Hand-over note after the visit to a distributor of groundcare machines

The distributor sells to slope contractors, councils and solar-park operators. It wants a tracked remote-control lawn mower so that nobody has to walk or ride on banks. It expects 400 a year.

**Mowing**
- The cut is 800 mm wide. Cutting height runs from 20 to 150 mm, set from the remote in 10 s or less, with up to 10 kg of wet clippings stuck in the cutter.
- The cutter must stand still within 5 s of a stop command or loss of signal. The engine may keep running, so that the machine can drive off.
- Guarding is judged by ISO 5395.

**Travel**
- Travel power is 2 kW in all, with at least 3.5 km/h on the flat.
- It mows up 20 degree slopes all day and makes short climbs at 30 degrees. It must hold on the slope when power fails.
- Ground pressure stays under 15 kPa, because wet banks rut.

**Size and strength**
- It goes on a small trailer and under solar panels: at most 1,300 mm long, 1,350 wide and 750 high.
- Mass is 250 kg.
- Drivers will hit posts. The front must take 1,500 N at its middle without lasting damage.

**What is given**
- The dealers stock and service one engine: vertical shaft, 452 cc, 9 kW, governed at 3,200 rpm. Its crankshaft is 25.4 mm in diameter and 80 mm long with a 1/4 inch key, and its base takes four M8 bolts on a 203 mm circle.
- Electrics are 24 V, to suit their chargers, and IP44. Expect wet grass, dust and hosing down.

Our shop turns, mills, welds, saws, spins, laser cuts, folds, bends tube, grinds and coats. Regular suppliers do castings, forgings, mouldings, rubber, gears, springs, heat treatment and circuit boards.

# The design

**What the bank asks for**

I size the drive for 280 kg, my sum of the groups, not for the 250 kg wanted. That is 2,750 N. With rolling resistance taken as 10% of the load:
- 20 degrees needs 940 + 260 = 1,200 N.
- 30 degrees needs 1,370 + 240 = 1,610 N.

The other cases are 1,500 N on the bumper, and a deck that must rise with 10 kg of clippings on it.

**Where the cutter goes**

1. *The deck hangs between the tracks.* A deck ahead of them would let the machine mow to a kerb. But the deck is 969 mm long and the tracks 1,051 mm, so the machine would be about 2.0 m long against 1.3 m allowed. The price is that the machine reaches 212 mm past the cut on each side, and a track runs on uncut grass.

2. *One spindle, not two.* Two 400 mm cutters would need 4,570 rpm for the tip speed that one 800 mm cutter has at 2,286 rpm, and a second housing and drive. The 830 mm deck fits between side plates 868 mm apart.

3. *The engine rides on the deck.* On the chassis, its belts would have to follow 130 mm of lift. On the deck the shafts stay 123 mm apart at every height. The lift then carries about 105 kg.

**Driving and stopping the blades**

4. *Four XPZ belts on 90 and 126 mm pulleys* bring 3,200 rpm down to 2,286 rpm, which is 96 m/s at the tip. The engine's 26 N m becomes 36 N m. The belts run in a pan under the deck. Two M8 screws draw the pan back to tension them, within 10 mm of slide each way.

5. *The spindle pulley is dished over its housing.* The belts' mean plane lies 3.5 mm from the middle of the upper 6205 bearing, so their pull hardly bends the 25 mm spindle.

6. *An electromagnetic clutch-brake sits on the crankshaft.* With a direct belt, stopping the blades would mean stopping the engine, and the generator with it. The clutch passes 70 N m, or 98 N m at the spindle. Without current its 8 N m brake acts, so a broken wire also stops the blades. I estimate the cutter's inertia at 0.16 kg m². Then 0.16 × 239 rad/s ÷ (8 × 1.4) = 3.4 s, or about 3.7 s with the release time and the clutch's own parts.

7. *Two hardened blades swing on shoulder bolts,* so that a stone turns a blade back under the bar. A rolled 35 × 6 mm bar closes the rear outlet at blade height, and clippings pass above it. Steel flaps hang at front and rear. The front ones end 20 mm above the blade's flat, which would leave the blades open to a foot, so a fixed 30 × 30 × 2 mm tube joins the deck walls behind them, 28 mm ahead of the blades. At the 100 mm cut it spans 94 to 124 mm above the ground, and the blade ends sweep 100 to 113 mm. A stump that pushes its middle with 1,500 N gives 1,500 × 824 ÷ 4 = 309 N m, which over 1,865 mm³ is 166 of 235 MPa.

**Climbing on 24 V**

8. *Electric motors, not hydraulics.* A pump on this engine would need pressure hoses that flex with the deck, while cables need only a loop. Each track has a 1,000 W brushless motor with a 30:1 gearbox and a spring-applied brake.

9. *A ten-tooth sprocket on 70 mm links* moves 700 mm a turn, so 100 rpm gives 4.2 km/h. The working radius is 700 ÷ 2π = 111 mm. Rated torque of 86 N m a side gives 1,540 N in all, and the 170 N m peak gives 3,050 N.

10. *A 1,500 W generator and two 12 V, 20 Ah batteries* share the load. Full speed up 20 degrees takes 1,200 N × 1.17 m/s = 1,400 W at the tracks. With motor and gear losses that is about 1,830 W, more than the generator gives, so the batteries make up the rest on the climb, at least 330 W. They are recharged with only 6 A, about 165 W.

**Tracks that stay in line**

11. *The tracks are 150 mm wide* and lie flat over 831 mm. 2,750 N ÷ (2 × 831 × 150 mm²) = 11 kPa.

12. *Each track beam is folded from 5 mm plate,* and its flanges run on as forks for the end wheels. M20 axles carry sealed 6204 bearings. The front axle slides 42 mm on M12 screws to tension the track.

**Raising 105 kg level**

13. *Four cranks, a link on each side and two actuators.* An actuator at each corner, with no position sensor, would drift out of step and twist the deck. Here the link keeps front and rear together, and the deck ties the two sides.

14. *The crank's lever is 84 mm and its arm 132 mm.* The 130 mm of lift takes 79 mm of an 80 mm stroke. The worst point is the lowest cut, where the actuator has 54.7 mm of lever and the deck 114 mm. Half of 115 kg is 564 N, and 564 × 114 ÷ 54.7 = 1,180 N before friction, even with both gas struts dead. The actuators give 1,500 N each. Coil springs at the push rods let the deck float a little.

**Frame, bumper and box**

15. *Side plates of 4 mm on 30 × 30 × 2 mm rails* carry the pivots and gearboxes. Bent tube hoops guard the top.

16. *The bumper is 25 × 25 × 2 mm tube in S355.* Its arms stand 912 mm apart. 1,500 N × 912 ÷ 4 = 342 N m, which over 1,228 mm³ is 278 MPa. S235 would yield.

17. *A welded box at the rear* holds the batteries, controllers and control board. A fan behind a filter in each end wall moves air through it.

**Making 400 a year**
- Plates and sheet parts: laser cut and folded. The volume does not carry press tools.
- Rails, cross tubes and the deck's front guard: sawn. Hoops and bumper: bent on a tube bender.
- Wheel dishes and clutch cup: spun from discs. The roller dishes and the cup share one mandrel diameter.
- Hubs, pins, sleeves, spindle and its pulley: turned. Bearing seats in the wheel hubs are bored after welding.
- Sprockets and blades: laser cut, then hardened.
- Weldments are powder coated; wheels, tensioners and pins are zinc plated.
- Bought: tracks, gearmotors, engine, clutch, generator, tank, belts, actuators, struts, bearings and electrical units.

**Cables across a moving deck**
- Starter, earth, generator and engine leads leave the box through glands, hang in loops for the lift, and all but the generator's are held by guides on the deck.
- Every lead that leaves the box ends outside it in a plug or ring lug, so box, deck and motors come off with their leads whole.
- The stop button drops the contactor and the clutch relay and earths the ignition.

**Order of assembly and service**
1. Weld and coat the chassis, deck, box, lid and bumper.
2. Fit the lamps, wheels, gearmotors and sprockets.
3. Build spindle, clutch and cutter belts into the pan on the bench. Fit engine and generator to the deck, raise the pan so that the clutch slides on to the crankshaft, and bolt it through the hole in the clutch cup.
4. Add blade bar, tank and flaps.
5. Bolt on the bumper and the wired box, then raise the deck into the chassis.
6. Pin the cranks, links and actuators, lever on the tracks and tension them. Fit the lid last.
7. For new belts, part the clutch plug, take out the crankshaft bolt, the jack screws and the pan bolts, and let the pan down.

**Check against the brief**

| Target | Verdict |
|---|---|
| 800 mm cut, 20 to 150 mm high | Width met. Height fits as drawn, with 1 mm of actuator stroke to spare; the float springs' give and the actuators' tolerance must still be worked out, and may call for a longer stroke |
| Height change in 10 s | Met by the actuator's rating: 79 mm at 10 mm/s, 7.9 s |
| 10 kg of clippings | Met: 1,180 of 1,500 N |
| Cutter still in 5 s | To be tested; 3.7 s estimated, which leaves the receiver 1.3 s to notice a lost signal |
| ISO 5395 guarding | To be tested: the fixed tube behind the front flaps covers the blade ends, 94 to 124 against 100 to 113 mm, but towards the deck walls the blades' circle curves away from it. Before release it must pass the standard's foot-probe and thrown-object tests, above all at those corners, then a mowing trial in tall grass, which it may bend away from the blades |
| 2 kW, 3.5 km/h | Met: 2 × 1,000 W, 4.2 km/h |
| 20 degrees all day | Motor force met, 1,540 against 1,200 N. At full speed the batteries run down, so the control board must hold the climb to about 3 km/h, a limit not in the model yet; battery balance and engine oil supply to be tested |
| 30 degrees, short | Force met, 3,050 against 1,610 N; grip and engine oil supply to be tested |
| Holding without power | To be tested |
| 15 kPa | Mean on the level 11 kPa; on a bank, where the load shifts to one side or end, to be tested. At 20 degrees the lower end passes 15 kPa if the centre of mass is over 170 mm up, which is likely, as engine, gearmotors and batteries all sit higher: I must work out its height and widen the tracks to suit |
| 1,300 × 1,350 × 750 mm | Met: 1,146 × 1,225 × 644 mm, the height over the fuel cap at full lift |
| 250 kg | Missed: about 280 kg. Losing 30 kg would mean thinner plate and new strength sums for deck and chassis, so I ask the distributor first: can its trailers and ramps take 280 kg? |
| 1,500 N at the front | Met: 278 of 355 MPa |
| Given engine, 24 V | Met: four M8 bolts on a 203 mm circle, 25.4 mm bores in pulley and clutch, 24 V starter, clutch and drives |
| IP44 | To be tested, above all at the fan openings, where only foam mats stop dust and water. Hosing down exceeds IP44's splashing, so these openings need hoods, which the model lacks, and a hose test |

A side load bends the track frames outward. I estimate 0.7 degrees at 1 kN, still to be tested.

The model still has the thicker plate of the 280 kg machine.

design.py (build123d, millimetres) builds the pieces and their assembly, and ends with product, the parts list, where each made piece names the folder of its shop programs. Its other words: bodies: what moves as one, the first standing still; joins: how the copies of a body hold; joints: a tree, each at 0 in the pose drawn; stops: copies that meet at the end of a range; loops: pins that close a linkage; couples: gears, screws, belts and cables; rolls: how it runs on the floor; cables: drawn only; order: each copy with the way it comes from, and how far; show: about six seconds of the product at work; along: threaded on before the wire is fixed; yearly: how many are made in a year; spec: the ratings, loads, sizes and flows of such a product; drives: what moves each axis; tools: tool points with their payload. Part 1 of 5:

FILE: design.py
"""Tracked remote-control mower, 800 mm cut. The bumper is at -x, the left side at -y."""

import math

from build123d import *


SIDES = (-1, 1)  # left, right
SUB = Mode.SUBTRACT


def polar(r, degrees, centre=(0, 0)):
    return centre[0] + r * math.cos(math.radians(degrees)), centre[1] + r * math.sin(math.radians(degrees))


# ---- Running gear
TRACK_Y = 525
TRACK_W = 150
TRACK_PITCH = 70
TRACK_LINKS = 34
CARCASS, TREAD, CORD = 15, 15, 11  # the cords lie CORD outside the running face
LUG_TOP = [(4, 61), (7, 45), (19, 38), (19, 27), (9, 21), (7, 12)]  # half a lug: along the track, across it
LUG_FOOT = [(11, 73), (17, 54), (30, 43), (30, 21), (19, 11), (15, 3)]
SIPE, SIPE_Y = 2, (23, 32.5, 42)
SEAM_W, SEAM_H = 2, 1  # the mould's parting bead round the middle of the tread
HORN_Y, HORN_H = (9, 21), 20
CORE_H, CORE_HALF = 14, (18, 10)  # the drive bar of each link's steel core: height, half length at its foot and top
IDLER_D, ROLLER_D = 160, 140
IDLER_Z, ROLLER_Z = CARCASS + TREAD + IDLER_D / 2, CARCASS + TREAD + ROLLER_D / 2
FRONT_X, REAR_X, ROLLER_X = -416, 415, (-120, 138)
AXLES = [(FRONT_X, IDLER_Z), *[(x, ROLLER_Z) for x in ROLLER_X], (REAR_X, IDLER_Z)]
AXLE_HOLE = 20.5  # M20
SPROCKET_X = 290
SPROCKET_Z = 292
SPROCKET_R = 100
SPROCKET_T = 10
TEETH = 10
POCKET, POCKET_HALF = 15, (19, 13)  # depth, half width at the mouth and the floor
SPROCKET_BOLTS = [polar(36, 70 + 90 * k) for k in range(4)]
HUB_D = 45
HUB_FLANGE_D = 95
HUB_FLANGE_T = 9
HUB_Z = (-40, 20)
HUB_WASHER_T = 6
DISH_T, DISH_R, DISH_Y = 3, 4, (25, 52)
WHEEL_HUB_D, WHEEL_HUB_L = 60, 90
DISH_DEPTH, DISH_HOLE = DISH_Y[1] - DISH_Y[0] - DISH_T, WHEEL_HUB_D + 0.3
WHEEL_BEARING = (20, 28.6, 47, 14)  # 6204: bore, inner ring, outside, width
BEARING_PRESS = 0.02  # N7 seats
# DIN 6885 key on the reducer shafts and the spindle
SHAFT_D = 25
KEY_W = 8
KEY_H = 7
KEY_SUNK = 4
KEYWAY_TO = 15.8

# ---- Track beams
BEAM_T = 5
BEAM_R = 6
BEAM_W = 124
BEAM_X = (-305, 345)
BEAM_Z = (66, 178)
FORK_X, FORK_TOP, FORK_R = (-452, 455), 166, 20  # the beam's flanges run on as forks
FORK_Y = BEAM_W / 2
RIB_L, RIB_H, RIB_T = 218, 14, 5
RIB_X, RIB_Z = (-317, 331), (78, 160)
FORK_RIBS = [(d, x, z) for d in SIDES for x in RIB_X for z in RIB_Z if (d, x, z) != (-1, RIB_X[1], RIB_Z[1])]
AXLE_L, AXLE_THREAD, AXLE_HEAD = 165, 33, (32, 13)  # EN 14399-4 M20: its short thread leaves plain shank under both bearings
SLEEVE_D, SLEEVE_PROUD, AXLE_WASHER_T = 28, 8, 3
COLLAR_D, SPIGOT_L, SPACER_PLAY = 36, 3.5, 0.6
TENSION_RANGE = (-8, 34)
TENSION_LUG_X = -324
TENSION_LUG_T = 6
TENSION_PLATE_T = 6
TENSION_SCREW_X = (19, 140)
TENSION_NOSE = 34
SLIDE_Y, TENSION_THREAD = FORK_Y + 0.4, 96  # the front axle's sleeves slide in the fork's slots
TENSION_Y = SLIDE_Y + TENSION_PLATE_T + 6
GUSSET_X, GUSSET_H, GUSSET_T = (-150, 100), (80, 160), 5  # each as tall as the track above it allows

# ---- Chassis
PLATE_Y = 434  # the side plates' inner face
PLATE_T = 4
FRAME_Z = 355
PLATE_Z0 = 132
PLATE_OUT = PLATE_Y + PLATE_T
NOSE_X, TAIL_X = -462, 545
RAIL, TUBE_WALL, TUBE_R = 30, 2, 3
RAIL_Y, RAIL_Z = PLATE_Y - RAIL / 2, FRAME_Z - RAIL / 2
FLAT_W, FLAT_H = 40, 20  # flat tube of the hoops and the cross rail
SPACER_W = TRACK_Y - BEAM_W / 2 - PLATE_OUT
RAIL_X, STUB_X, SPACER_X = (NOSE_X, 212), (368, TAIL_X - FLAT_H), (-205, 450)
PANEL_X, PANEL_T, PANEL_Z = 468, 2, (212, 345)
CORNER_POST = (8, 20)  # ties the track beam's rear end to the rear panel
VENT_Y, VENT_Z, VENT_W = (142, 414), (254, 270, 286, 302), 7
MOTOR_PLATE_T = 6
MOTOR_RISE = 138
REDUCER_BOLTS = [(x, z) for x in (-32, 32) for z in (-32, 32)]
REDUCER_L = 66
MOTOR_L = 134
MOTOR_D = 136
AXLE_TUBE_D = 60
GEAR_STAGES = [(10, 30), (11, 33), (12.5, 41.5)]  # pitch radii, pinion and wheel: 30 to 1
GEAR_Y = (-56, -41, -22)

# ---- Cage, hood and bumper
HOOP_Y, TOP_Z, HOOP_R = 400, 640, 52  # HOOP_Y is the hoops' inner face
HOOP_LINE = [(NOSE_X, FRAME_Z), (NOSE_X, 543), (-199, TOP_Z), (292, TOP_Z), (TAIL_X, 572), (TAIL_X, FRAME_Z - RAIL)]
CROSS_RAIL_X, HOOD_END_X, SHEET_T = 257, -77, 1.5
HOOD_LINE = [(HOOD_END_X, TOP_Z - 15), (HOOD_END_X, TOP_Z), HOOP_LINE[2], HOOP_LINE[1], (NOSE_X, RAIL_Z)]
GRILLE_SLOTS = 33
GRILLE_PITCH = 14
GRILLE_W = 7
GRILLE_Z = (402, 515)
LAMP_Y = 302
LAMP_Z = 445
LAMP_D = 76
LAMP_HOLE = 86
LAMP_FOOT = 50
LAMP_BOLT_X = 24
LAMP_TAB_T = 3
BUMPER = 25
BUMPER_X = -571
BUMPER_Y = 580
BUMPER_Z = 337.5
BUMPER_R = 105
BUMPER_END_X = -425
ARM_Y = 456
ARM_END_X = -372
BUMPER_BOLT_X, SPARE_HOLE_X = (-482, -392), -437
ARM_SLEEVE_D = 16
LUG_T = 5

# ---- Lift
PIVOT_X, PIVOT_Z = (-359, 41), 338
LEVER = 84
LEVER_ANGLE = 82
ARM = 132
ARM_ANGLE = 6
CRANK_TOP, CRANK_END = polar(LEVER, LEVER_ANGLE), polar(ARM, ARM_ANGLE)
LINK_Y = 392
LINK_W = 46
LINK_T = 3
LINK_UP = 21
LINK_DOWN = 13
LINK_X, LINK_Z = [x + CRANK_TOP[0] for x in PIVOT_X], PIVOT_Z + CRANK_TOP[1]
LINK_MIDDLE, LINK_END = sum(LINK_X) / 2, 20
LINK_NOTCH = (63, -17, 26)  # x from the middle, z, diameter: clears the front crank's arm boss at full lift
HANGER_X = [x + CRANK_END[0] for x in PIVOT_X]
HANGER_Z = PIVOT_Z + CRANK_END[1]
HANGER_Y = 339
HANGER_T = 6
CRANK_Y = 377
CRANK_T = 6
BOSS_D = 22
BOSS_L = 39
BUSH_D = 14
BUSH_L = 15
BOSS_Y = (384, LINK_Y, 362)  # middles of the pivot, top and arm bosses
PIN_D = 11.95
PIN_HOLE = 12.2
PIN_HEAD = (22, 3)
CLIP = (10, 20, 1.2)  # DIN 6799: groove, outside, thickness
PIVOT_GRIP = 74
STRUT_TOP_X, STRUT_TOP_Z = -266, LINK_Z + 8
STRUT_FOOT = (0, RAIL_Z)
STRUT_EYE_W = 9.6
STRUT_HOLE = 8.4
RAIL_SLEEVE_D = 13
EYE_X = 183
ACTUATOR_Z = 476
TRUNNION_X = -110
TRUNNION_D = 20
TRUNNION_HOLE = 12.3
POST_X = 210
POST_Y0 = 370
EYE_LUG_Y = 13
TRUNNION_LUG_Y = 15.5
SPRING_L = 40
SPRING_FREE = 43
SPRING_D = 23
SPRING_WIRE = 4.5  # EN 10270-1 DH
SPRING_COILS = 5.5  # active; the ends are closed and ground
JAM_NUT_X, JAM_NUT_T = TRUNNION_X + TRUNNION_D / 2 + SPRING_L + 5, 6
ROD_FACE_X = JAM_NUT_X + JAM_NUT_T
PUSH_ROD_X, PUSH_ROD_THREADS = (-183, ROD_FACE_X + 18), (26, 30)  # the threads level the deck and set the springs

# ---- Deck and cutter
CUT, CUT_Z, CUT_RANGE = 800, 100, (20, 150)  # width, height as drawn, heights
# The levers swing from 46 to 105 degrees, so an actuator never has less than 54 mm of lever; at the lowest cut the links rest on stops
LIFT_RANGE = [math.degrees(math.asin((CRANK_END[1] + cut - CUT_Z) / ARM)) - ARM_ANGLE for cut in CUT_RANGE]
LIFT_STOP_X, LIFT_STOP_W, LIFT_STOP_T = 112, 22, 8
LIFT_STOP_H = round(PIVOT_Z + polar(LEVER, LEVER_ANGLE + LIFT_RANGE[0])[1] - LINK_DOWN - FRAME_Z - 0.1, 1)
DECK_Z = 248
DECK_T = 4
DECK_R = 415
DECK_FRONT_X, DECK_REAR_X = -505, 460
APRON_Y, EAR_X = 358, 376  # the deck's rear apron is cut back where it rises past the reducers
DECK_VENT_X, DECK_VENT_L = (56, 72, 88, 104), 120  # let the belts' heat out
LIP_HOLE_Y, LIP_HOLE_Z = 385, 266
WALL_T = 3
WALL_Z = CUT_Z - 6
OUTLET_ANGLE = 45  # the walls end this far to each side of the rear, where the clippings leave
OUTLET_GUARD_H, OUTLET_GUARD_T, OUTLET_GUARD_ANGLE = 35, 6, OUTLET_ANGLE + 4  # it laps both walls, and the rear flaps swing over it
FRONT_GUARD_X = -405  # 28 ahead of the blades; the front flaps swing over it
SKID_X, SKID_W, SKID_OUT, SKID_T, SKID_NOSE = (-508, -260), 30, 3, 5, (32, 30)  # the nose's length and angle
ENGINE_X, SPINDLE_X, GENERATOR_X = -85, 38, 185
ENGINE_BOLTS = [polar(101.5, 45 + 90 * k) for k in range(4)]
GENERATOR_BOLT_Y = 76
PAN_X = (-226, 250)
PAN_W = 188
PAN_FLANGE = 36
PAN_Z = 155
PAN_T = 4
PAN_BOLTS, PAN_SLIDE = [(x, s * 114) for x in (-160, 40, 226) for s in SIDES], 10  # the pan slides this far each way
PAN_END_X = (PAN_X[0] + 8, PAN_X[1] - 8)
JACK_X, JACK_Y, JACK_Z, JACK_L, JACK_LUG_T = 275, 55, 228, 60, 6  # two screws draw the pan back to tension the belts
WELD_NUT = (14, 6.5, 10.5)  # DIN 929 M8: across flats, height, pilot
CUP_X, CUP_D, CUP_Z, CUP_HOLE = -87, 140, 129, 35  # shields the clutch; its hole drains the pan and passes the crankshaft's bolt
COVER_X, COVER_W, COVER_MOUTH = (-170, -20), 168, 80
COVER_T = 3
COVER_BOLTS = [(CUP_X + x, s * 72) for x in (-47, 47) for s in SIDES]
STAY_X, STAY_L, STAY_H, STAY_T, STAY_TAB = -174, 24, 24, 6, 14  # keeps the clutch's field from turning, wherever the pan is set
CLUTCH_LEAD_AT, CLUTCH_LEAD_D, CLUTCH_LEAD_HOLE = (-192, -76), 5, 20  # the hole in the deck plate passes the lead's plug
CLUTCH_PLUG_AT, CLUTCH_PLUG, CLUTCH_PLUG_HOLE = (-130, -190), (44, 14, 12), 6.5
GUIDE_X = 250
GUIDE_Y = 118
GUIDE_Z = (278, 310)
GUIDE_T = 3
GUIDE_HOLE, GUIDE_SLOT = 16, 11
SPINDLE_BEARING = (25, 33.6, 52, 15)  # 6205
HOUSING_Z, HOUSING_FLANGE_T, HOUSING_SPIGOT_D = (128, 203), 10, 62  # the bearings stand 60 apart, the upper one in the belts' plane
HOUSING_BOLTS = [polar(43, 45 + 90 * k) for k in range(4)]
BOSS_Z = 111
BLADE_BOSS_D = 46
BLADE_BOSS_BORE = SHAFT_D + 0.02
BAR_Z = 115
BAR_T = 8
BAR_L = 290
BLADE_T = 4
BLADE_W = 60
BLADE_PIVOT = 262
BLADE_STEP = (300, 325)
BLADE_EDGE = 335
BLADE_BEVEL = 30
BLADE_SHOULDER, BLADE_HEAD = (18, BLADE_T + 0.5), (27, 6)  # the shoulder bolt that a blade swings on
WING_X, WING_W, WING_ANGLE = (335, 392), 20, 30  # lifts the grass and blows the clippings out
# ISO 4183 SPZ rims: grooves 12 apart, 8 from each face
GROOVE_PITCH, GROOVE_EDGE, GROOVE_TOP, GROOVE_DEPTH, BELTS = 12, 8, 9.7, 11, 4
PULLEY_Z0 = 173
BELT_Z = [PULLEY_Z0 + GROOVE_EDGE + GROOVE_PITCH * k for k in range(BELTS)]
RIM_TOP, GENERATOR_BELT_Z = BELT_Z[-1] + GROOVE_EDGE, 235
CUTTER_PULLEYS, GENERATOR_PULLEYS = (90, 126), (80, 63)  # datum diameters, driving and driven
PULLEY_RECESS, PULLEY_HUB_D, PULLEY_SPACER_T = 92, 48, 3
SPINDLE_TOP, END_WASHER_T = 227, 7  # leaves 10 under the deck plate, for a belt 8 thick to pass over
SPINDLE_KEYS = [(BOSS_Z, 16), (SPINDLE_TOP - 20, 20)]  # DIN 6885 B, shut in by the end washers: lower end, length
TANK_X = 161
TANK_L = 188
TANK_W = 292
TANK_Z = (455, 570)
TANK_SEAM_Z = 522
STAND_Y = 149
STAND_T = 3
STAND_L = 110
STAND_FLANGE = 37
TANK_BOLTS = [(TANK_X + d, s * 171) for s in SIDES for d in (-36, 36)]
FLAP_T = 2
FLAP_BORE = 12.8
FLAP_ROD_D = 12
FLAP_ROD_THREAD = 19
FLAP_ROD_DRILL = 25
FRONT_ROD, REAR_ROD = (-488, 232), (450, 232)
FRONT_FLAP, REAR_FLAP, END_FLAP = (82.4, 108), (76, 100), (32, 100)  # pitch, drop
REAR_ROD_Y = DECK_R - WALL_T
FRONT_ROD_Y, FLAP_COUNT = DECK_R + 17, 10

# ---- Electrical box
BOX_X = (378, 543)
BOX_Y = 395
LID_SLOPE = 15
LID_L = 175
LID_Z = 603
LID_Y = 398
RIM_GAP = 5.5
LID = Pos(BOX_X[0], 0, LID_Z) * Rot(0, LID_SLOPE, 0)
# Open, the lid leans 20 degrees past its balance
HINGE_Y = 240
HINGE_AXIS = (-7, 8)
HINGE_OPEN = 135
HINGE_SCREW_Y = 14
HINGE_LID_SCREW, HINGE_WALL_SCREW_Z = 24, 579
HINGE_AT = (LID * Pos(HINGE_AXIS[0], 0, HINGE_AXIS[1])).position
LATCH_Y = 142
LATCH_Z = 470
LATCH_OUT = 11
LATCH_TAIL = 14
LATCH_SCREW_Z = (488, 503)
KEEPER_Z = 533
KEEPER_SCREW_Y = 6
LID_BACK_X = BOX_X[0] + LID_L * math.cos(math.radians(LID_SLOPE))
STOP_AT = (92, 0)
RECESS_AT = (118, 214)
RECESS = (56, 290)
RECESS_DEPTH = 22
STOP_D = 22
SWITCH_D = 19
KEY_Y = 185
GAUGE_Y = 265
GAUGE = (28, 50)
SOCKET_Z, SOCKET_D = 451, 24
FAN_X = 461
FAN_Z = 457
FAN = 120
FAN_L = 25
FILTER_T = 3
FAN_SCREWS = [(x, z) for x in (-52.5, 52.5) for z in (-52.5, 52.5)]
GROMMET_AT, GROMMET_D, GROMMET_HOLES = (404, 548), 22, {"lift": (9, -3), "lamp": (5, 5)}  # each cable's size and height
CLIP_X, LAMP_LEAD_Y, LAMP_LEAD_Z = (-150, 20, 190), HOOP_Y + FLAT_W / 2, TOP_Z - FLAT_H - 4.5
LAMP_PLUG_X, LAMP_PLUG_L = -40, 34
GLAND_D, MOTOR_GLAND_D = 20, 25
MOTOR_GLAND = (190, 565)
DECK_GLAND_Y = 17
DECK_GLAND_Z = (412, 460)
GLANDS = [(s * DECK_GLAND_Y, z) for z in DECK_GLAND_Z for s in SIDES]
MOTOR_GLANDS = [(s * MOTOR_GLAND[0], MOTOR_GLAND[1]) for s in SIDES]
# Rain runs out of the switch recess by a spout, into a pipe that goes down through the box's floor
SPOUT_AT, SPOUT_BORE, SPOUT_D, SPOUT_L = (17, 136), 6, 9, 12
SPOUT = LID * Pos(RECESS_AT[0] + SPOUT_AT[0], RECESS_AT[1] + SPOUT_AT[1], -RECESS_DEPTH - SHEET_T - SPOUT_L)
DRAIN_AT, DRAIN_D, DRAIN_WALL = (round(SPOUT.position.X), round(SPOUT.position.Y)), 14, 1
DRAIN_Z = (FRAME_Z - 6, round(SPOUT.position.Z) - 3)
AERIAL_Z = 555
BOX_BOLTS = [(x, s * 270) for x in (PANEL_X - RAIL / 2, TAIL_X - RAIL / 2) for s in SIDES]
BOX_SLEEVE_D = 12
WELD_BUSH = (8, 10, 7.5)  # outside, height, thread
TRAY_Z = FRAME_Z + SHEET_T + WELD_BUSH[1]
TRAY_T = 2
TRAY_X = (383, 538)
TRAY_Y = 358
TRAY_TOP = TRAY_Z + TRAY_T
TRAY_POSTS = [(x, y) for x in (395, 526) for y in (-351, -238, 0, 238, 351)]
BATTERY, BATTERY_X, BATTERY_Y = (77, 181, 167), 426, 123
BATTERY_Z, POST_AT = TRAY_TOP + SHEET_T, (-25, 77)
STRAP_X = 436
STRAP_W = 25
STRAP_T = 2
STRAP_SCREW_Y = 105
CONTROLLER_AT, CONTROLLER_EAR = (460, 296), 67
REGULATOR_AT, REGULATOR_EAR = (502, 176), 48
CONTACTOR_AT, CONTACTOR_EAR = (502, 84), 27
PLUS_BAR_AT, MINUS_BAR_AT, BUSBAR_EAR = (481, 4), (507, 4), 32
BUSBAR, STUD_H, FEED_FUSE_H = (24, 50, 16), 20, 16
MAIN_FUSE_L, SENSOR_L, POST_UNIT_H, POST_TAB_T = 66, 42, 18, 2  # both are screwed straight to a battery post
BOARD = (66, 190)
BOARD_AT = (502, -130)
BOARD_Z = TRAY_Z + 10
BOARD_T = 1.6
BOARD_HOLES = [(x, y) for x in (-28, 28) for y in (-90, 0, 90)]
PLUGS = {"left lift": (22, -74), "right lift": (22, -58), "key": (22, -38), "supply": (22, -18), "engine": (22, 22), "right controller": (22, 54),
    "contactor": (22, 74),
         "left lamp": (-22, -76), "left fan": (-22, -62), "left controller": (-22, -44), "right lamp": (-22, -26), "right fan": (-22, -13),
         "gauge": (-22, 16), "stop": (-22, 36), "receiver": (-22, 56)}  # sockets on the board

STRAP_SCREWS = [(STRAP_X, s * BATTERY_Y + d * STRAP_SCREW_Y) for s in SIDES for d in SIDES]
UNIT_SCREWS = [(CONTROLLER_AT[0] + d * CONTROLLER_EAR, s * CONTROLLER_AT[1]) for s in SIDES for d in SIDES] + [
    (at[0], at[1] + d * ear) for at, ear in ((REGULATOR_AT, REGULATOR_EAR), (CONTACTOR_AT, CONTACTOR_EAR), (PLUS_BAR_AT, BUSBAR_EAR), (MINUS_BAR_AT, BUSBAR_EAR))
    for d in SIDES]
BOARD_POSTS = [(BOARD_AT[0] + x, BOARD_AT[1] + y) for x, y in BOARD_HOLES]

# Metric fasteners: across flats, head, nut, nylon-insert nut
HEX = {4: (7, 2.8, 3.2, 5), 6: (10, 4, 5.2, 7), 8: (13, 5.3, 6.8, 9.2), 10: (16, 6.4, 8.4, 11.4), 12: (18, 7.5, 10.8, 14.4), 16: (24, 10, 14.8, 19.6),
    20: (30, 12.5, 18, 24)}


# ================================================================ Sketch and feature helpers
def outline(corners):
    """A face through corners (x, y) or (x, y, radius)."""
    points, spans = [Vector(c[0], c[1]) for c in corners], []
    for k, c in enumerate(corners):
        p = points[k]
        if len(c) < 3 or not c[2]:
            spans.append((p, None, p))
            continue
        a, b = (points[k - 1] - p).normalized(), (points[(k + 1) % len(points)] - p).normalized()
        half = math.acos(a.dot(b)) / 2
        leg = c[2] / math.tan(half)
        spans.append((p + a * leg, p + (a + b).normalized() * (c[2] / math.sin(half) - c[2]), p + b * leg))
    edges = []
    for (start, middle, end), following in zip(spans, spans[1:] + spans[:1]):
        if middle is not None:
            edges.append(Edge.make_three_point_arc(start, middle, end))
        if (following[0] - end).length > 1e-6:
            edges.append(Edge.make_line(end, following[0]))
    face = Face(Wire(edges))
    return face if face.normal_at().Z > 0 else -face


def beside(line, by):
    """The open line moved to its left, corners mitred."""
    ways = [(Vector(*b) - Vector(*a)).normalized() for a, b in zip(line, line[1:])]
    left = [Vector(-w.Y, w.X) for w in ways]
    mitres = [left[0], *[(a + b) / (1 + a.dot(b)) for a, b in zip(left, left[1:])], left[-1]]
    return [(p[0] + m.X * by, p[1] + m.Y * by) for p, m in zip(line, mitres)]


def strip(line, t, r):
    """The section of a sheet t thick that lies on the left of the line, bent to the inside radius r (or one for each bend)."""
    radii = r if isinstance(r, list) else [r] * len(line)
    turns_left = [(b[0] - a[0]) * (c[1] - b[1]) > (b[1] - a[1]) * (c[0] - b[0]) for a, b, c in zip(line, line[1:], line[2:])]
    near = [0, *[q + t if k else q for k, q in zip(turns_left, radii)], 0]
    far = [0, *[q if k else q + t for k, q in zip(turns_left, radii)], 0]
    return outline([(*p, q) for p, q in zip(line, near)] + [(*p, q) for p, q in zip(beside(line, t), far)][::-1])


def tangents(circles):
    """For circles (x, y, r) taken anticlockwise: the angle about each one's centre, in degrees, of the point where the band round them leaves it."""
    return [math.degrees(math.atan2(b[1] - a[1], b[0] - a[0]) - math.acos((a[2] - b[2]) / math.dist(a[:2], b[:2])))
            for a, b in zip(circles, circles[1:] + circles[:1])]


def band(circles, more=0):
    """The face inside a taut band round circles (x, y, r), each grown by more."""
    leaves, edges = tangents(circles), []
    for k, c in enumerate(circles):
        following, arrive = circles[(k + 1) % len(circles)], leaves[k - 1]
        wrap = (leaves[k] - arrive) % 360
        edges.append(Edge.make_three_point_arc(*[polar(c[2] + more, arrive + wrap * f, c) for f in (0, 0.5, 1)]))
        edges.append(Edge.make_line(polar(c[2] + more, leaves[k], c), polar(following[2] + more, leaves[k], following)))
    return Face(Wire(edges))


def sector(inner, outer, start, end):
    """The face of a ring between two angles."""
    arcs = [Edge.make_three_point_arc(*[polar(r, a) for a in (start, (start + end) / 2, end)]) for r in (outer, inner)]
    face = Face(Wire(arcs + [Edge.make_line(polar(inner, a), polar(outer, a)) for a in (start, end)]))
    return face if face.normal_at().Z > 0 else -face


def rounds(d, points, mode=SUB):
    """Circles in the open sketch."""
    with Locations(*points):
        Circle(d / 2, mode=mode)


def block(x, y, z, r=0, along=Axis.Z, mode=Mode.ADD):
    """A block between the limits x, y and z, its edges along one axis rounded."""
    solid = Solid.make_box(x[1] - x[0], y[1] - y[0], z[1] - z[0], Plane((x[0], y[0], z[0])))
    add(solid.fillet(r, solid.edges().filter_by(along) if along else solid.edges()) if r else solid, mode=mode)


def barrel(d, start, end, mode=Mode.ADD, edge=0):
    """A cylinder from start to end."""
    way = Vector(end) - Vector(start)
    solid = Solid.make_cylinder(d / 2, way.length, Plane(start, z_dir=way))
    add(solid.fillet(edge, solid.edges().filter_by(GeomType.CIRCLE)) if edge else solid, mode=mode)


def across(d, x, z, y, mode=Mode.ADD, edge=0):
    """A cylinder along y."""
    barrel(d, (x, y[0], z), (x, y[1], z), mode, edge)


def upright(d, x, y, z, mode=Mode.ADD, edge=0):
    """A cylinder along z."""
    barrel(d, (x, y, z[0]), (x, y, z[1]), mode, edge)


def lengthwise(d, y, z, x, mode=Mode.ADD, edge=0):
    """A cylinder along x."""
    barrel(d, (x[0], y, z), (x[1], y, z), mode, edge)


def about(size, middle=0):
    return middle - size / 2, middle + size / 2


def tube_section(w, h):
    with BuildSketch() as section:
        RectangleRounded(w, h, TUBE_R)
        RectangleRounded(w - 2 * TUBE_WALL, h - 2 * TUBE_WALL, TUBE_R - TUBE_WALL, mode=SUB)
    return section.sketch


def turned(profile):
    """A body of revolution about z through corners (r, z)."""
    with BuildPart() as p:
        with BuildSketch(Plane.XZ):
            add(outline(profile))
        revolve(axis=Axis.Z)
    return p.part


def sleeve(bore, d, length, c=0.3):
    """The profile of a plain sleeve from z = 0, its outer edges broken."""
    return [(bore / 2, 0), (d / 2 - c, 0), (d / 2, c), (d / 2, length - c), (d / 2 - c, length), (bore / 2, length)]


# ================================================================ Chassis
def make_side_plate():
    with BuildPart() as p:
        tail = PANEL_X + PANEL_T + CORNER_POST[0]
        with BuildSketch(Plane.XZ):
            add(outline([(NOSE_X, FRAME_Z), (NOSE_X, 312, 3), (-410, 300, 10), (-410, 215, 20), (-330, PLATE_Z0, 20), (tail, PLATE_Z0, 6),
                    (tail, FRAME_Z)]))
            rounds(PIN_HOLE, [(x, PIVOT_Z) for x in PIVOT_X])
            rounds(10, [(-309, 292), (-395, 290)])  # lashing holes
            rounds(STRUT_HOLE, [STRUT_FOOT])
            rounds(AXLE_TUBE_D + 0.5, [(SPROCKET_X, SPROCKET_Z)])
            rounds(11, [(SPROCKET_X + x, SPROCKET_Z + z) for x, z in REDUCER_BOLTS])
        extrude(amount=PLATE_T / 2, both=True)
    return p.part


def make_side_rail():
    with BuildPart() as p:
        extrude(Plane.YZ.offset(RAIL_X[0]) * tube_section(RAIL, RAIL), RAIL_X[1] - RAIL_X[0])
        for x in PIVOT_X:
            across(PIN_HOLE, x, PIVOT_Z - RAIL_Z, about(RAIL), SUB)
        across(RAIL_SLEEVE_D + 0.2, STRUT_FOOT[0], 0, about(RAIL), SUB)
    return p.part


RAIL_SLEEVE = sleeve(STRUT_HOLE, RAIL_SLEEVE_D, RAIL)  # keeps the strut's bolt from crushing the rail


def make_rail_sleeve():
    return turned(RAIL_SLEEVE)


def make_rear_stub():
    with BuildPart() as p:
        extrude(Plane.YZ.offset(STUB_X[0]) * tube_section(RAIL, RAIL), STUB_X[1] - STUB_X[0])
    return p.part


def cross_tube(half, holes=False):
    with BuildPart() as p:
        extrude(Plane.XZ * tube_section(RAIL, RAIL), half, both=True)
        for _, y in BOX_BOLTS[:2] if holes else []:
            upright(7, 0, y, about(RAIL), SUB)
            upright(BOX_SLEEVE_D + 0.3, 0, y, (0, RAIL), SUB)
    return p.part


BOX_SLEEVE = sleeve(7, BOX_SLEEVE_D, RAIL - TUBE_WALL)  # dropped in from above; keeps the box's nuts from crushing the tubes


def make_box_sleeve():
    return turned(BOX_SLEEVE)


def make_front_cross_tube():
    return cross_tube(PLATE_Y - RAIL)


def make_box_cross_tube():
    return cross_tube(PLATE_Y - RAIL, holes=True)


def make_tail_cross_tube():
    return cross_tube(HOOP_Y, holes=True)


def make_motor_plate():
    """An arch that bridges the gap which the reducer makes in the side rail; its foot doubles the side plate against the track's pull."""
    with BuildPart() as p:
        with BuildSketch(Plane.XZ):
            foot = [(424, 315, 25), (372, 205, 25), (208, 205, 25), (114, 325, 25)]
            add(outline([(122, 400, 25), (195, 500, 25), (327, 500, 25), (404, 452, 25), (424, 400, 25), *foot]))
            rounds(AXLE_TUBE_D + 2, [(SPROCKET_X, SPROCKET_Z)])
            rounds(11, [(SPROCKET_X + x, SPROCKET_Z + z) for x, z in REDUCER_BOLTS])
            add(outline([(208, 385, 10), (342, 385, 10), (328, 476, 18), (252, 476, 18), (208, 438, 18)]), mode=SUB)
        extrude(amount=MOTOR_PLATE_T / 2, both=True)
    return p.part


def make_actuator_post():
    with BuildPart() as p:
        extrude(Plane.XZ * tube_section(RAIL, RAIL), (PLATE_OUT - POST_Y0) / 2, both=True)
    return p.part


def make_actuator_lug():
    with BuildPart() as p:
        with BuildSketch(Plane.XZ):
            reach = POST_X - RAIL / 2 - EYE_X
            add(outline([(reach, -12), (reach, 12), (-13, 12, 11), (-13, -12, 11)]))
            Circle(10.5 / 2, mode=SUB)
        extrude(amount=LUG_T / 2, both=True)
    return p.part


def make_beam_spacer():
    with BuildPart() as p:
        extrude(Plane.YZ.offset(SPACER_X[0]) * tube_section(SPACER_W, FLAT_W), SPACER_X[1] - SPACER_X[0])
    return p.part


def make_track_beam():
    with BuildPart() as p:
        with BuildSketch(Plane.YZ.offset(BEAM_X[0])):
            add(strip([(BEAM_W / 2, BEAM_Z[0]), (BEAM_W / 2, BEAM_Z[1]), (-BEAM_W / 2, BEAM_Z[1]), (-BEAM_W / 2, BEAM_Z[0])], BEAM_T, BEAM_R))
        extrude(amount=BEAM_X[1] - BEAM_X[0])
        for s in SIDES:
            block(FORK_X, about(BEAM_T, s * (FORK_Y - BEAM_T / 2)), (BEAM_Z[0], FORK_TOP), FORK_R, Axis.Y)
        with BuildSketch(Plane.XZ):
            rounds(SLEEVE_D + 0.4, AXLES[1:], Mode.ADD)
            with Locations((FRONT_X + sum(TENSION_RANGE) / 2, IDLER_Z)):
                SlotCenterToCenter(TENSION_RANGE[1] - TENSION_RANGE[0], SLEEVE_D + 0.4)
        extrude(amount=FORK_Y, both=True, mode=SUB)
    return p.part


def make_fork_rib():
    with BuildPart() as p:
        with BuildSketch():
            half = [(RIB_L / 2, 0), (RIB_L / 2, 4), (RIB_L / 2 - 10, RIB_H)]
            add(outline(half + [(-x, y) for x, y in half[::-1]]))
        extrude(amount=RIB_T / 2, both=True)
    return p.part


def gusset(height):
    with BuildPart() as p:
        with BuildSketch(Plane.YZ):
            add(outline([(0, 0), (62, 0), (62, 6), (8, height), (0, height)]))
        extrude(amount=GUSSET_T / 2, both=True)
    return p.part


def make_gusset():
    return gusset(GUSSET_H[0])


def make_tall_gusset():
    return gusset(GUSSET_H[1])


def make_corner_post():
    with BuildPart() as p:
        block((0, CORNER_POST[0]), about(CORNER_POST[1]), (PLATE_Z0, FRAME_Z - RAIL))
    return p.part


def make_lift_stop():
    with BuildPart() as p:
        block(about(LIFT_STOP_T), about(LIFT_STOP_W), (0, LIFT_STOP_H))
    return p.part


def make_tension_lug():
    with BuildPart() as p:
        with BuildSketch(Plane.YZ):
            foot = FORK_Y - TENSION_Y
            add(outline([(foot, -18), (13, -18, 8), (13, 18, 8), (foot, 18)]))
            Circle(13 / 2, mode=SUB)
        extrude(amount=TENSION_LUG_T / 2, both=True)
    return p.part


def make_rear_panel():
    with BuildPart() as p:
        with BuildSketch(Plane.YZ.offset(PANEL_X)):
            half = [(PLATE_Y, PANEL_Z[0]), (PLATE_Y, FRAME_Z - RAIL), (PLATE_Y - RAIL, FRAME_Z - RAIL), (PLATE_Y - RAIL, PANEL_Z[1])]
            add(outline(half + [(-y, z) for y, z in half[::-1]]))
            with Locations(*[(s * sum(VENT_Y) / 2, z) for s in SIDES for z in VENT_Z]):
                SlotOverall(VENT_Y[1] - VENT_Y[0], VENT_W, mode=SUB)
        extrude(amount=PANEL_T)
    return p.part


def make_bumper_lug():
    with BuildPart() as p:
        with BuildSketch():
            inner = PLATE_OUT - ARM_Y
            add(outline([(BUMPER_BOLT_X[0] - 20, inner, 5), (ARM_END_X, inner), (ARM_END_X, 18, 5), (BUMPER_BOLT_X[0] - 20, 18, 5)]))
            rounds(11, [(x, 0) for x in BUMPER_BOLT_X])
        extrude(amount=LUG_T / 2, both=True)
    return p.part


# ================================================================ Cage, hood and bumper
HOOP_PATH = beside(HOOP_LINE, -FLAT_H / 2)
BUMPER_PATH = [(BUMPER_END_X, -BUMPER_Y), (BUMPER_X, -BUMPER_Y), (BUMPER_X, BUMPER_Y), (BUMPER_END_X, BUMPER_Y)]


def make_hoop():
    with BuildPart() as p:
        with BuildLine(Plane.XZ) as path:
            FilletPolyline(*HOOP_PATH, radius=HOOP_R)
        sweep(Pos(HOOP_PATH[0][0], 0, HOOP_PATH[0][1]) * tube_section(FLAT_H, FLAT_W), path.wire())
    return p.part


def make_cross_rail():
    with BuildPart() as p:
        extrude(Plane.XZ * tube_section(FLAT_W, FLAT_H), HOOP_Y, both=True)
    return p.part


def grille():
    with BuildSketch(Plane.YZ.offset(NOSE_X)) as slots:
        with Locations((0, sum(GRILLE_Z) / 2)), GridLocations(GRILLE_PITCH, 0, GRILLE_SLOTS, 1):
            SlotOverall(GRILLE_Z[1] - GRILLE_Z[0], GRILLE_W, rotation=90)
    return slots.sketch


def make_hood(slotted=True):
    with BuildPart() as p:
        with BuildSketch(Plane.XZ):
            add(strip(HOOD_LINE, SHEET_T, [SHEET_T, SHEET_T, HOOP_R + FLAT_H / 2 - SHEET_T]))
        extrude(amount=HOOP_Y, both=True)
        for s in SIDES:
            lengthwise(LAMP_HOLE, s * LAMP_Y, LAMP_Z, (NOSE_X, NOSE_X + SHEET_T), SUB)
        if slotted:
            extrude(grille(), 4 * SHEET_T, dir=(1, 0, 0), mode=SUB)
    return p.part


def make_lamp_tab():
    with BuildPart() as p:
        with BuildSketch():
            add(outline([(SHEET_T, -18), (LAMP_BOLT_X + 14, -18, 10), (LAMP_BOLT_X + 14, 18, 10), (SHEET_T, 18)]))
            rounds(9, [(LAMP_BOLT_X, 0)])
        extrude(amount=LAMP_TAB_T)
    return p.part


def make_bumper():
    with BuildPart() as p:
        with BuildLine() as path:
            FilletPolyline(*BUMPER_PATH, radius=BUMPER_R)
        sweep(Plane((*BUMPER_PATH[0], 0), x_dir=(0, 1, 0), z_dir=(-1, 0, 0)) * tube_section(BUMPER, BUMPER), path.wire())
    return p.part


def make_bumper_arm():
    with BuildPart() as p:
        extrude(Plane.YZ.offset(BUMPER_X + BUMPER / 2) * tube_section(BUMPER, BUMPER), ARM_END_X - BUMPER_X - BUMPER / 2)
        for x in BUMPER_BOLT_X:
            upright(11, x, 0, about(BUMPER), SUB)
            upright(ARM_SLEEVE_D + 0.3, x, 0, (-BUMPER, 0), SUB)
        upright(11, SPARE_HOLE_X, 0, about(BUMPER), SUB)
    return p.part


def make_bumper_plug():
    """x = 0 is the tube's end."""
    with BuildPart() as p:
        block((0, 3), about(BUMPER), about(BUMPER), TUBE_R, Axis.X)
        block((-12, 0), about(BUMPER - 2 * TUBE_WALL + 0.1), about(BUMPER - 2 * TUBE_WALL + 0.1), 1.5, Axis.X)
        block((-12, 0), about(BUMPER - 8), about(BUMPER - 8), mode=SUB)
    return p.part


ARM_SLEEVE = sleeve(11, ARM_SLEEVE_D, BUMPER - TUBE_WALL)  # pushed in from below; keeps the bolts from crushing the arm


def make_arm_sleeve():
    return turned(ARM_SLEEVE)


def flap(pitch, drop):
    """A leaf curled round its rod; the knuckles keep the leaves apart."""
    with BuildPart() as p:
        inner, outer = FLAP_BORE / 2, FLAP_BORE / 2 + FLAP_T
        with BuildSketch(Plane.XZ):
            Circle(outer)
            Circle(inner, mode=SUB)
            Rectangle(outer, outer, align=(Align.MIN, Align.MAX), mode=SUB)
            add(outline([(inner, 0), (inner, -drop), (outer, -drop), (outer, 0)]))
        extrude(amount=pitch / 2 - 0.3, both=True)
        for s in SIDES:
            block((inner, outer), about(5, s * pitch / 2), (-drop, -7), mode=SUB)
    return p.part


def make_front_flap():
    return flap(*FRONT_FLAP)


def make_rear_flap():
    return flap(*REAR_FLAP)


def make_end_flap():
    return flap(*END_FLAP)


def tapped_hole(d, core, thread_depth, drill_depth):
    """The profile of a blind tapped hole from z = 0 up."""
    return [(0, 0), (d / 2, 0), (d / 2, thread_depth), (core / 2, thread_depth), (core / 2, drill_depth - core / 2 * math.tan(math.radians(20))),
            (0, drill_depth)]


def make_front_flap_rod():
    with BuildPart() as p:
        across(FLAP_ROD_D, 0, 0, about(2 * FRONT_ROD_Y))
    return p.part


def make_rear_flap_rod():  # bolted between its brackets, so that no nut rubs the side plates
    with BuildPart() as p:
        across(FLAP_ROD_D, 0, 0, about(2 * REAR_ROD_Y))
        for s in SIDES:
            add(Pos(0, s * REAR_ROD_Y, 0) * Rot(90 * s, 0, 0) * turned(tapped_hole(8, 6.8, FLAP_ROD_THREAD, FLAP_ROD_DRILL)), mode=SUB)
    return p.part


# ================================================================ Wheels, sprockets and tracks
def seated_bore(bearing, z0, z1, between, stock=0):
    """The corners of a bore with a bearing seat at each end, from z1 down to z0; stock is left for boring after welding."""
    r, w, c = (bearing[2] - BEARING_PRESS) / 2 - stock, bearing[3], 0.5 + stock
    return [(r + c, z1), (r, z1 - c), (r, z1 - w), (between / 2, z1 - w), (between / 2, z0 + w), (r, z0 + w), (r, z0 + c), (r + c, z0)]


def wheel_hub_profile(stock=0):
    r, h = WHEEL_HUB_D / 2, WHEEL_HUB_L / 2
    half = [(r - 0.5, h), (r, h - 0.5), (r, DISH_Y[0]), (r + 2, DISH_Y[0])]
    return [(q, -z) for q, z in half] + half[::-1] + seated_bore(WHEEL_BEARING, -h, h, 41, stock)


def sprocket_hub_profile():
    r, flange, bore, (z0, z1), z = HUB_D / 2, HUB_FLANGE_D / 2, SHAFT_D / 2, HUB_Z, SPROCKET_T / 2
    return [(bore + 0.5, z0), (r - 1, z0), (r, z0 + 1), (r, z), (flange - 0.5, z), (flange, z + 0.5), (flange, z + HUB_FLANGE_T - 0.5),
            (flange - 0.5, z + HUB_FLANGE_T),
            (r - 2, z + HUB_FLANGE_T), (r - 2, z1 - 1), (r - 3, z1), (bore + 0.5, z1), (bore, z1 - 0.5), (bore, z0 + 0.5)]


def collared(collar, spigot=0):
    """The profile of a spacer that bears on an inner ring at z = 0 and on the beam at the height of its collar."""
    bore, r, rim, c, length = AXLE_HOLE / 2, SLEEVE_D / 2, COLLAR_D / 2, 0.5, collar + spigot
    end = [(rim, collar), (r, collar), (r, length - c), (r - c, length)] if spigot else [(rim, collar - c), (rim - c, collar)]
    return [(bore, 0), (r - c, 0), (r, c), (r, 2), (rim, 2), *end, (bore, length)]


# An axle clamps its wheel to the beam's inner flange only; the axle sleeve goes in last, through the outer flange, and takes up the beam's tolerance
HUB_GAP = FORK_Y - BEAM_T - WHEEL_HUB_L / 2
BEARING_SPACER = sleeve(AXLE_HOLE, SLEEVE_D, WHEEL_HUB_L - 2 * WHEEL_BEARING[3])
ROLLER_SPACER = collared(HUB_GAP, SPIGOT_L)
# Each front fork lies between an idler spacer and a tension plate, so both carry a side load
IDLER_SPACER = collared(HUB_GAP - SPACER_PLAY)
SLIDE_SLEEVE_Y = FORK_Y - BEAM_T - SPACER_PLAY
SLIDE_SLEEVE = sleeve(AXLE_HOLE, SLEEVE_D, SLIDE_Y - SLIDE_SLEEVE_Y)

AXLE_SLEEVE_HEAD = (HUB_GAP + BEAM_T + 1, HUB_GAP + BEAM_T + SLEEVE_PROUD)


def axle_sleeve_profile():
    bore, r, flat, (z0, z1) = AXLE_HOLE / 2, SLEEVE_D / 2, AXLE_HEAD[0] / 2, AXLE_SLEEVE_HEAD
    return [(bore, 0), (r - 0.5, 0), (r, 0.5), (r, z0), (flat + 3, z0), (flat + 3, z1 - 2), (flat, z1), (bore, z1)]


def make_wheel_hub():
    return turned(wheel_hub_profile())


def make_bearing_spacer():
    return turned(BEARING_SPACER)


def make_roller_spacer():
    return turned(ROLLER_SPACER)


def make_idler_spacer():
    return turned(IDLER_SPACER)


def make_axle_sleeve():
    with BuildPart() as p:
        with BuildSketch():
            RegularPolygon(AXLE_HEAD[0] / 2, 6, major_radius=False)
        extrude(amount=AXLE_SLEEVE_HEAD[1])
        add(turned(axle_sleeve_profile()), mode=Mode.INTERSECT)
    return p.part


def make_slide_sleeve():
    return turned(SLIDE_SLEEVE)


def dish(d, depth=DISH_DEPTH, hole=DISH_HOLE):
    """Half a wheel, or a cup; z = 0 is the inside of its floor."""
    with BuildPart() as p:
        with BuildSketch(Plane.XZ):
            add(strip([(hole / 2, -DISH_T), (d / 2, -DISH_T), (d / 2, depth)], DISH_T, DISH_R))
        revolve(axis=Axis.Z)
    return p.part


def make_idler_dish():
    return dish(IDLER_D)


def make_roller_dish():
    return dish(ROLLER_D)


def make_sprocket_hub():
    with BuildPart() as p:
        add(turned(sprocket_hub_profile()))
        for x, y in SPROCKET_BOLTS:
            upright(11, x, y, HUB_Z, SUB)
        block((0, KEYWAY_TO), about(KEY_W), HUB_Z, mode=SUB)
    return p.part


TRACK_WHEELS = [(REAR_X, IDLER_Z, IDLER_D / 2), (SPROCKET_X, SPROCKET_Z, SPROCKET_R), (FRONT_X, IDLER_Z, IDLER_D / 2)]
TRACK_START = tangents(TRACK_WHEELS)[0] + 12  # the first link lies in the sprocket's pocket at this angle


def track_links():
    """Each link's point on the running face, and the angle of the outward direction there."""
    leaves, runs = tangents(TRACK_WHEELS), []
    for k in (1, 2, 0):
        wheel, following = TRACK_WHEELS[k], TRACK_WHEELS[(k + 1) % 3]
        wrap = (leaves[k] - leaves[k - 1]) % 360
        runs.append((math.radians(wrap) * (wheel[2] + CORD), wheel, leaves[k - 1], wrap))
        runs.append((math.dist(polar(wheel[2], leaves[k], wheel), polar(following[2], leaves[k], following)), wheel, leaves[k], 0))
    links, step = [], sum(run[0] for run in runs) / TRACK_LINKS
    for n in range(TRACK_LINKS):
        s, k = n * step + math.radians(TRACK_START - leaves[0]) * (SPROCKET_R + CORD), 0
        while s > runs[k % 6][0]:
            s, k = s - runs[k % 6][0], k + 1
        length, wheel, angle, wrap = runs[k % 6]
        angle += wrap * s / length
        links.append((polar(0 if wrap else s, angle + 90, polar(wheel[2], angle, wheel)), angle))
    return links


def make_sprocket():
    with BuildPart() as p:
        with BuildSketch(Plane.XZ):
            Circle(SPROCKET_R)
            mouth, floor = POCKET_HALF
            pocket = outline([(SPROCKET_R + 2, -mouth), (SPROCKET_R + 2, mouth), (SPROCKET_R - POCKET, floor, 3), (SPROCKET_R - POCKET, -floor, 3)])
            with PolarLocations(0, TEETH, TRACK_START):
                add(pocket, mode=SUB)
            for k in range(4):
                SlotArc(Edge.make_three_point_arc(*[polar(62, 25 + 90 * k + a) for a in (-24, 0, 24)]), 22, mode=SUB)
            Circle(HUB_D / 2 + 0.15, mode=SUB)
            rounds(11, SPROCKET_BOLTS)
        extrude(amount=SPROCKET_T / 2, both=True)
    return p.part


def make_track():
    """Endless rubber track on steel cords: two rows of ribbed, cross-shaped lugs outside; inside, each link's forged steel core, a drive bar between two guide horns."""
    with BuildPart() as tread_block:
        loft([Pos(0, 0, z) * outline(half + [(-x, y) for x, y in half[::-1]]) for z, half in ((CARCASS - 5, LUG_FOOT), (CARCASS + TREAD + 1, LUG_TOP))],
                ruled=True)
        for y in SIPE_Y:
            block(about(TRACK_PITCH), about(SIPE, y), (CARCASS + TREAD - SIPE, CARCASS + TREAD + 1), mode=SUB)
    with BuildPart() as horns:
        with BuildSketch(Plane.XZ):
            add(outline([(-21, 4), (-9, -HORN_H), (9, -HORN_H), (21, 4)]))
        extrude(amount=HORN_Y[1], both=True)
        block((-25, 25), about(2 * HORN_Y[0]), (-HORN_H, 4), mode=SUB)
        with BuildSketch(Plane.XZ):
            foot, top = CORE_HALF
            add(outline([(-foot, 4), (-foot, 0), (-top, -CORE_H), (top, -CORE_H), (foot, 0), (foot, 4)]))
        extrude(amount=HORN_Y[0], both=True)
    links = [Pos(x, 0, z) * Rot(0, 90 - angle, 0) for (x, z), angle in track_links()]
    with BuildPart() as p:
        with BuildSketch(Plane.XZ):
            add(band(TRACK_WHEELS, CARCASS))
            add(band(TRACK_WHEELS), mode=SUB)
        extrude(amount=TRACK_W / 2, both=True)
        with BuildSketch(Plane.XZ):
            add(band(TRACK_WHEELS, CARCASS + SEAM_H))
            add(band(TRACK_WHEELS, CORD), mode=SUB)
        extrude(amount=SEAM_W / 2, both=True)
        add([at * Rot(0, 0, turn) * tread_block.part for at in links for turn in (0, 180)] + [at * horns.part for at in links])
        extrude(Plane.XZ * band(TRACK_WHEELS, CARCASS + TREAD), TRACK_W, both=True, mode=Mode.INTERSECT)
    return p.part


def make_tension_plate():
    with BuildPart() as p:
        with BuildSketch(Plane.XZ):
            add(outline([(-21, -21, 3), (16, -21, 3), (TENSION_NOSE, -12, 3), (TENSION_NOSE, 12, 3), (16, 21, 3), (-21, 21, 3)]))
            Circle(AXLE_HOLE / 2, mode=SUB)
        extrude(amount=TENSION_PLATE_T / 2, both=True)
    return p.part


def make_tension_screw():
    with BuildPart() as p:
        lengthwise(12, 0, 0, TENSION_SCREW_X)
    return p.part


# ================================================================ Gearmotor (bought; y = 0 is its mounting face, +y outward)
GEAR_Z = [MOTOR_RISE, MOTOR_RISE - sum(GEAR_STAGES[0]), sum(GEAR_STAGES[2]), 0]
HUB_Y = [TRACK_Y - PLATE_Y + z for z in HUB_Z]
MOTOR_Y = (-REDUCER_L - MOTOR_L, -REDUCER_L)
HUB_KEY_Y, HUB_KEY_L, SPLIT_PIN_Y = sum(HUB_Y) / 2, 45, HUB_Y[1] + HUB_WASHER_T + 16
SHAFT_END_Y = SPLIT_PIN_Y + 6
MOTOR_PLUG_Y, MOTOR_SOCKET_Z, MOTOR_LEAD_AT = -104, 72, (-132, 97)


def make_reducer_case():
    with BuildPart() as p:
        shape = [(0, 0, 58), (0, MOTOR_RISE, MOTOR_D / 2)]
        extrude(Plane.XZ * band(shape), REDUCER_L, dir=(0, -1, 0))
        fillet(p.edges().group_by(Axis.Y)[0], 4)
        across(AXLE_TUBE_D, 0, 0, (0, HUB_Y[0] - 5))
        across(44, 0, MOTOR_RISE + 19, (-5, 40), edge=4)  # breather boss
        for angle in (30, 150, 210, 330):
            across(14, *polar(MOTOR_D / 2 - 3, angle, (0, MOTOR_RISE)), (-REDUCER_L, -REDUCER_L + 16), edge=2)
        with BuildSketch(Plane.XZ.offset(2)), Locations((0, MOTOR_RISE)), PolarLocations(MOTOR_D / 2, 3, 60, 90):  # ribs
            Rectangle(6, 5)
        extrude(amount=REDUCER_L - 8)
        with BuildSketch(Plane.XZ.offset(30)):  # the seam between its halves
            add(band(shape, 5))
            add(band(shape, -0.8), mode=SUB)
        extrude(amount=1, mode=SUB)
        extrude(Plane.XZ.offset(13) * band([(0, 0, 44), (0, MOTOR_RISE, 40)]), REDUCER_L - 18, dir=(0, -1, 0), mode=SUB)
        across(47, 0, 0, (-14, HUB_Y[0]), SUB)
        for z in GEAR_Z[:3]:
            across(12.1, 0, z, (-REDUCER_L + (z != MOTOR_RISE) * 2, -6), SUB)
        for x, z in REDUCER_BOLTS:
            across(10, x, z, (-12.5, 0), SUB)
    return p.part


def make_reducer_bearing():
    return turned(sleeve(30.04, 47, 12))


def make_reducer_seal():  # radial lip seal 30 x 47 x 7, drawn free
    return turned([(14.15, 0), (23.7, 0), (23.7, 7), (22, 7), (22, 2), (16, 2), (14.15, 1)])


def layshaft(wheel, pinion):
    with BuildPart() as p:
        across(12, 0, 0, (-REDUCER_L + 2.2, -6.2))
        across(2 * GEAR_STAGES[wheel][1] - 0.4, 0, 0, about(8 + 4 * wheel, GEAR_Y[wheel]))
        across(2 * GEAR_STAGES[pinion][0] - 0.4, 0, 0, about(8 + 4 * pinion, GEAR_Y[pinion]))
    return p.part


def make_first_layshaft():
    return layshaft(0, 1)


def make_second_layshaft():
    return layshaft(1, 2)


def make_output_shaft():
    with BuildPart() as p:
        across(2 * GEAR_STAGES[2][1] - 0.4, 0, 0, about(16, GEAR_Y[2]))
        across(30, 0, 0, (GEAR_Y[2], HUB_Y[0]))
        across(SHAFT_D - 0.02, 0, 0, (HUB_Y[0], HUB_Y[1] - 1))
        across(16, 0, 0, (HUB_Y[0], SHAFT_END_Y))
        with BuildSketch(Plane.YZ.offset(SHAFT_D / 2 - KEY_SUNK)), Locations((HUB_KEY_Y, 0)):
            SlotOverall(HUB_KEY_L, KEY_W)
        extrude(amount=KEY_H, mode=SUB)
        lengthwise(4, SPLIT_PIN_Y, 0, (-10, 10), SUB)
    return p.part


def make_motor_housing():
    with BuildPart() as p:
        with BuildSketch(Plane.XZ.offset(REDUCER_L)):
            Circle(MOTOR_D / 2 - 8)
            with PolarLocations(MOTOR_D / 2 - 5, 24):
                Rectangle(10, 4)
        extrude(amount=MOTOR_L - 10)
        across(MOTOR_D - 6, 0, 0, (MOTOR_Y[0], MOTOR_Y[0] + 10))
        with BuildSketch(Plane.XZ.offset(-MOTOR_Y[0])):  # the end bell's ribs and the heads of its tie bolts
            with PolarLocations(55, 8, 22.5):
                Rectangle(16, 3)
            with PolarLocations(56, 4, 45):
                RegularPolygon(5, 6, major_radius=False)
        extrude(amount=4)
        upright(30, 0, MOTOR_PLUG_Y, (50, MOTOR_SOCKET_Z))
        across(110, 0, 0, (MOTOR_Y[0] + 8, MOTOR_Y[1] - 6), SUB)
        across(12.1, 0, 0, MOTOR_Y, SUB)
    return p.part


def make_motor_plug():  # angled and keyed: three phases, five Hall and two brake contacts
    with BuildPart() as p:
        upright(32, 0, MOTOR_PLUG_Y, (MOTOR_SOCKET_Z, MOTOR_SOCKET_Z + 32), edge=3)
        barrel(24, (0, MOTOR_PLUG_Y, MOTOR_SOCKET_Z + 16), (0, *MOTOR_LEAD_AT))
    return p.part


def make_motor_stator():
    with BuildPart() as p:
        across(110, 0, 0, about(70, sum(MOTOR_Y) / 2))
        across(100, 0, 0, about(104, sum(MOTOR_Y) / 2), edge=6)
        across(61, 0, 0, MOTOR_Y, SUB)
    return p.part


def make_motor_rotor():  # with the first pinion and the brake disc
    with BuildPart() as p:
        across(12, 0, 0, (MOTOR_Y[0] - 12, -6.2))
        across(60, 0, 0, about(70, sum(MOTOR_Y) / 2))
        across(2 * GEAR_STAGES[0][0] - 0.4, 0, 0, about(8, GEAR_Y[0]))
        across(70, 0, 0, (MOTOR_Y[0] - 8, MOTOR_Y[0] - 2))
    return p.part


def make_motor_brake():  # spring-applied
    with BuildPart() as p:
        across(92, 0, 0, (MOTOR_Y[0] - 28, MOTOR_Y[0]))
        fillet(p.edges().group_by(Axis.Y)[0], 5)
        across(72, 0, 0, (MOTOR_Y[0] - 8.3, MOTOR_Y[0]), SUB)
        across(14, 0, 0, (MOTOR_Y[0] - 13, MOTOR_Y[0]), SUB)
    return p.part
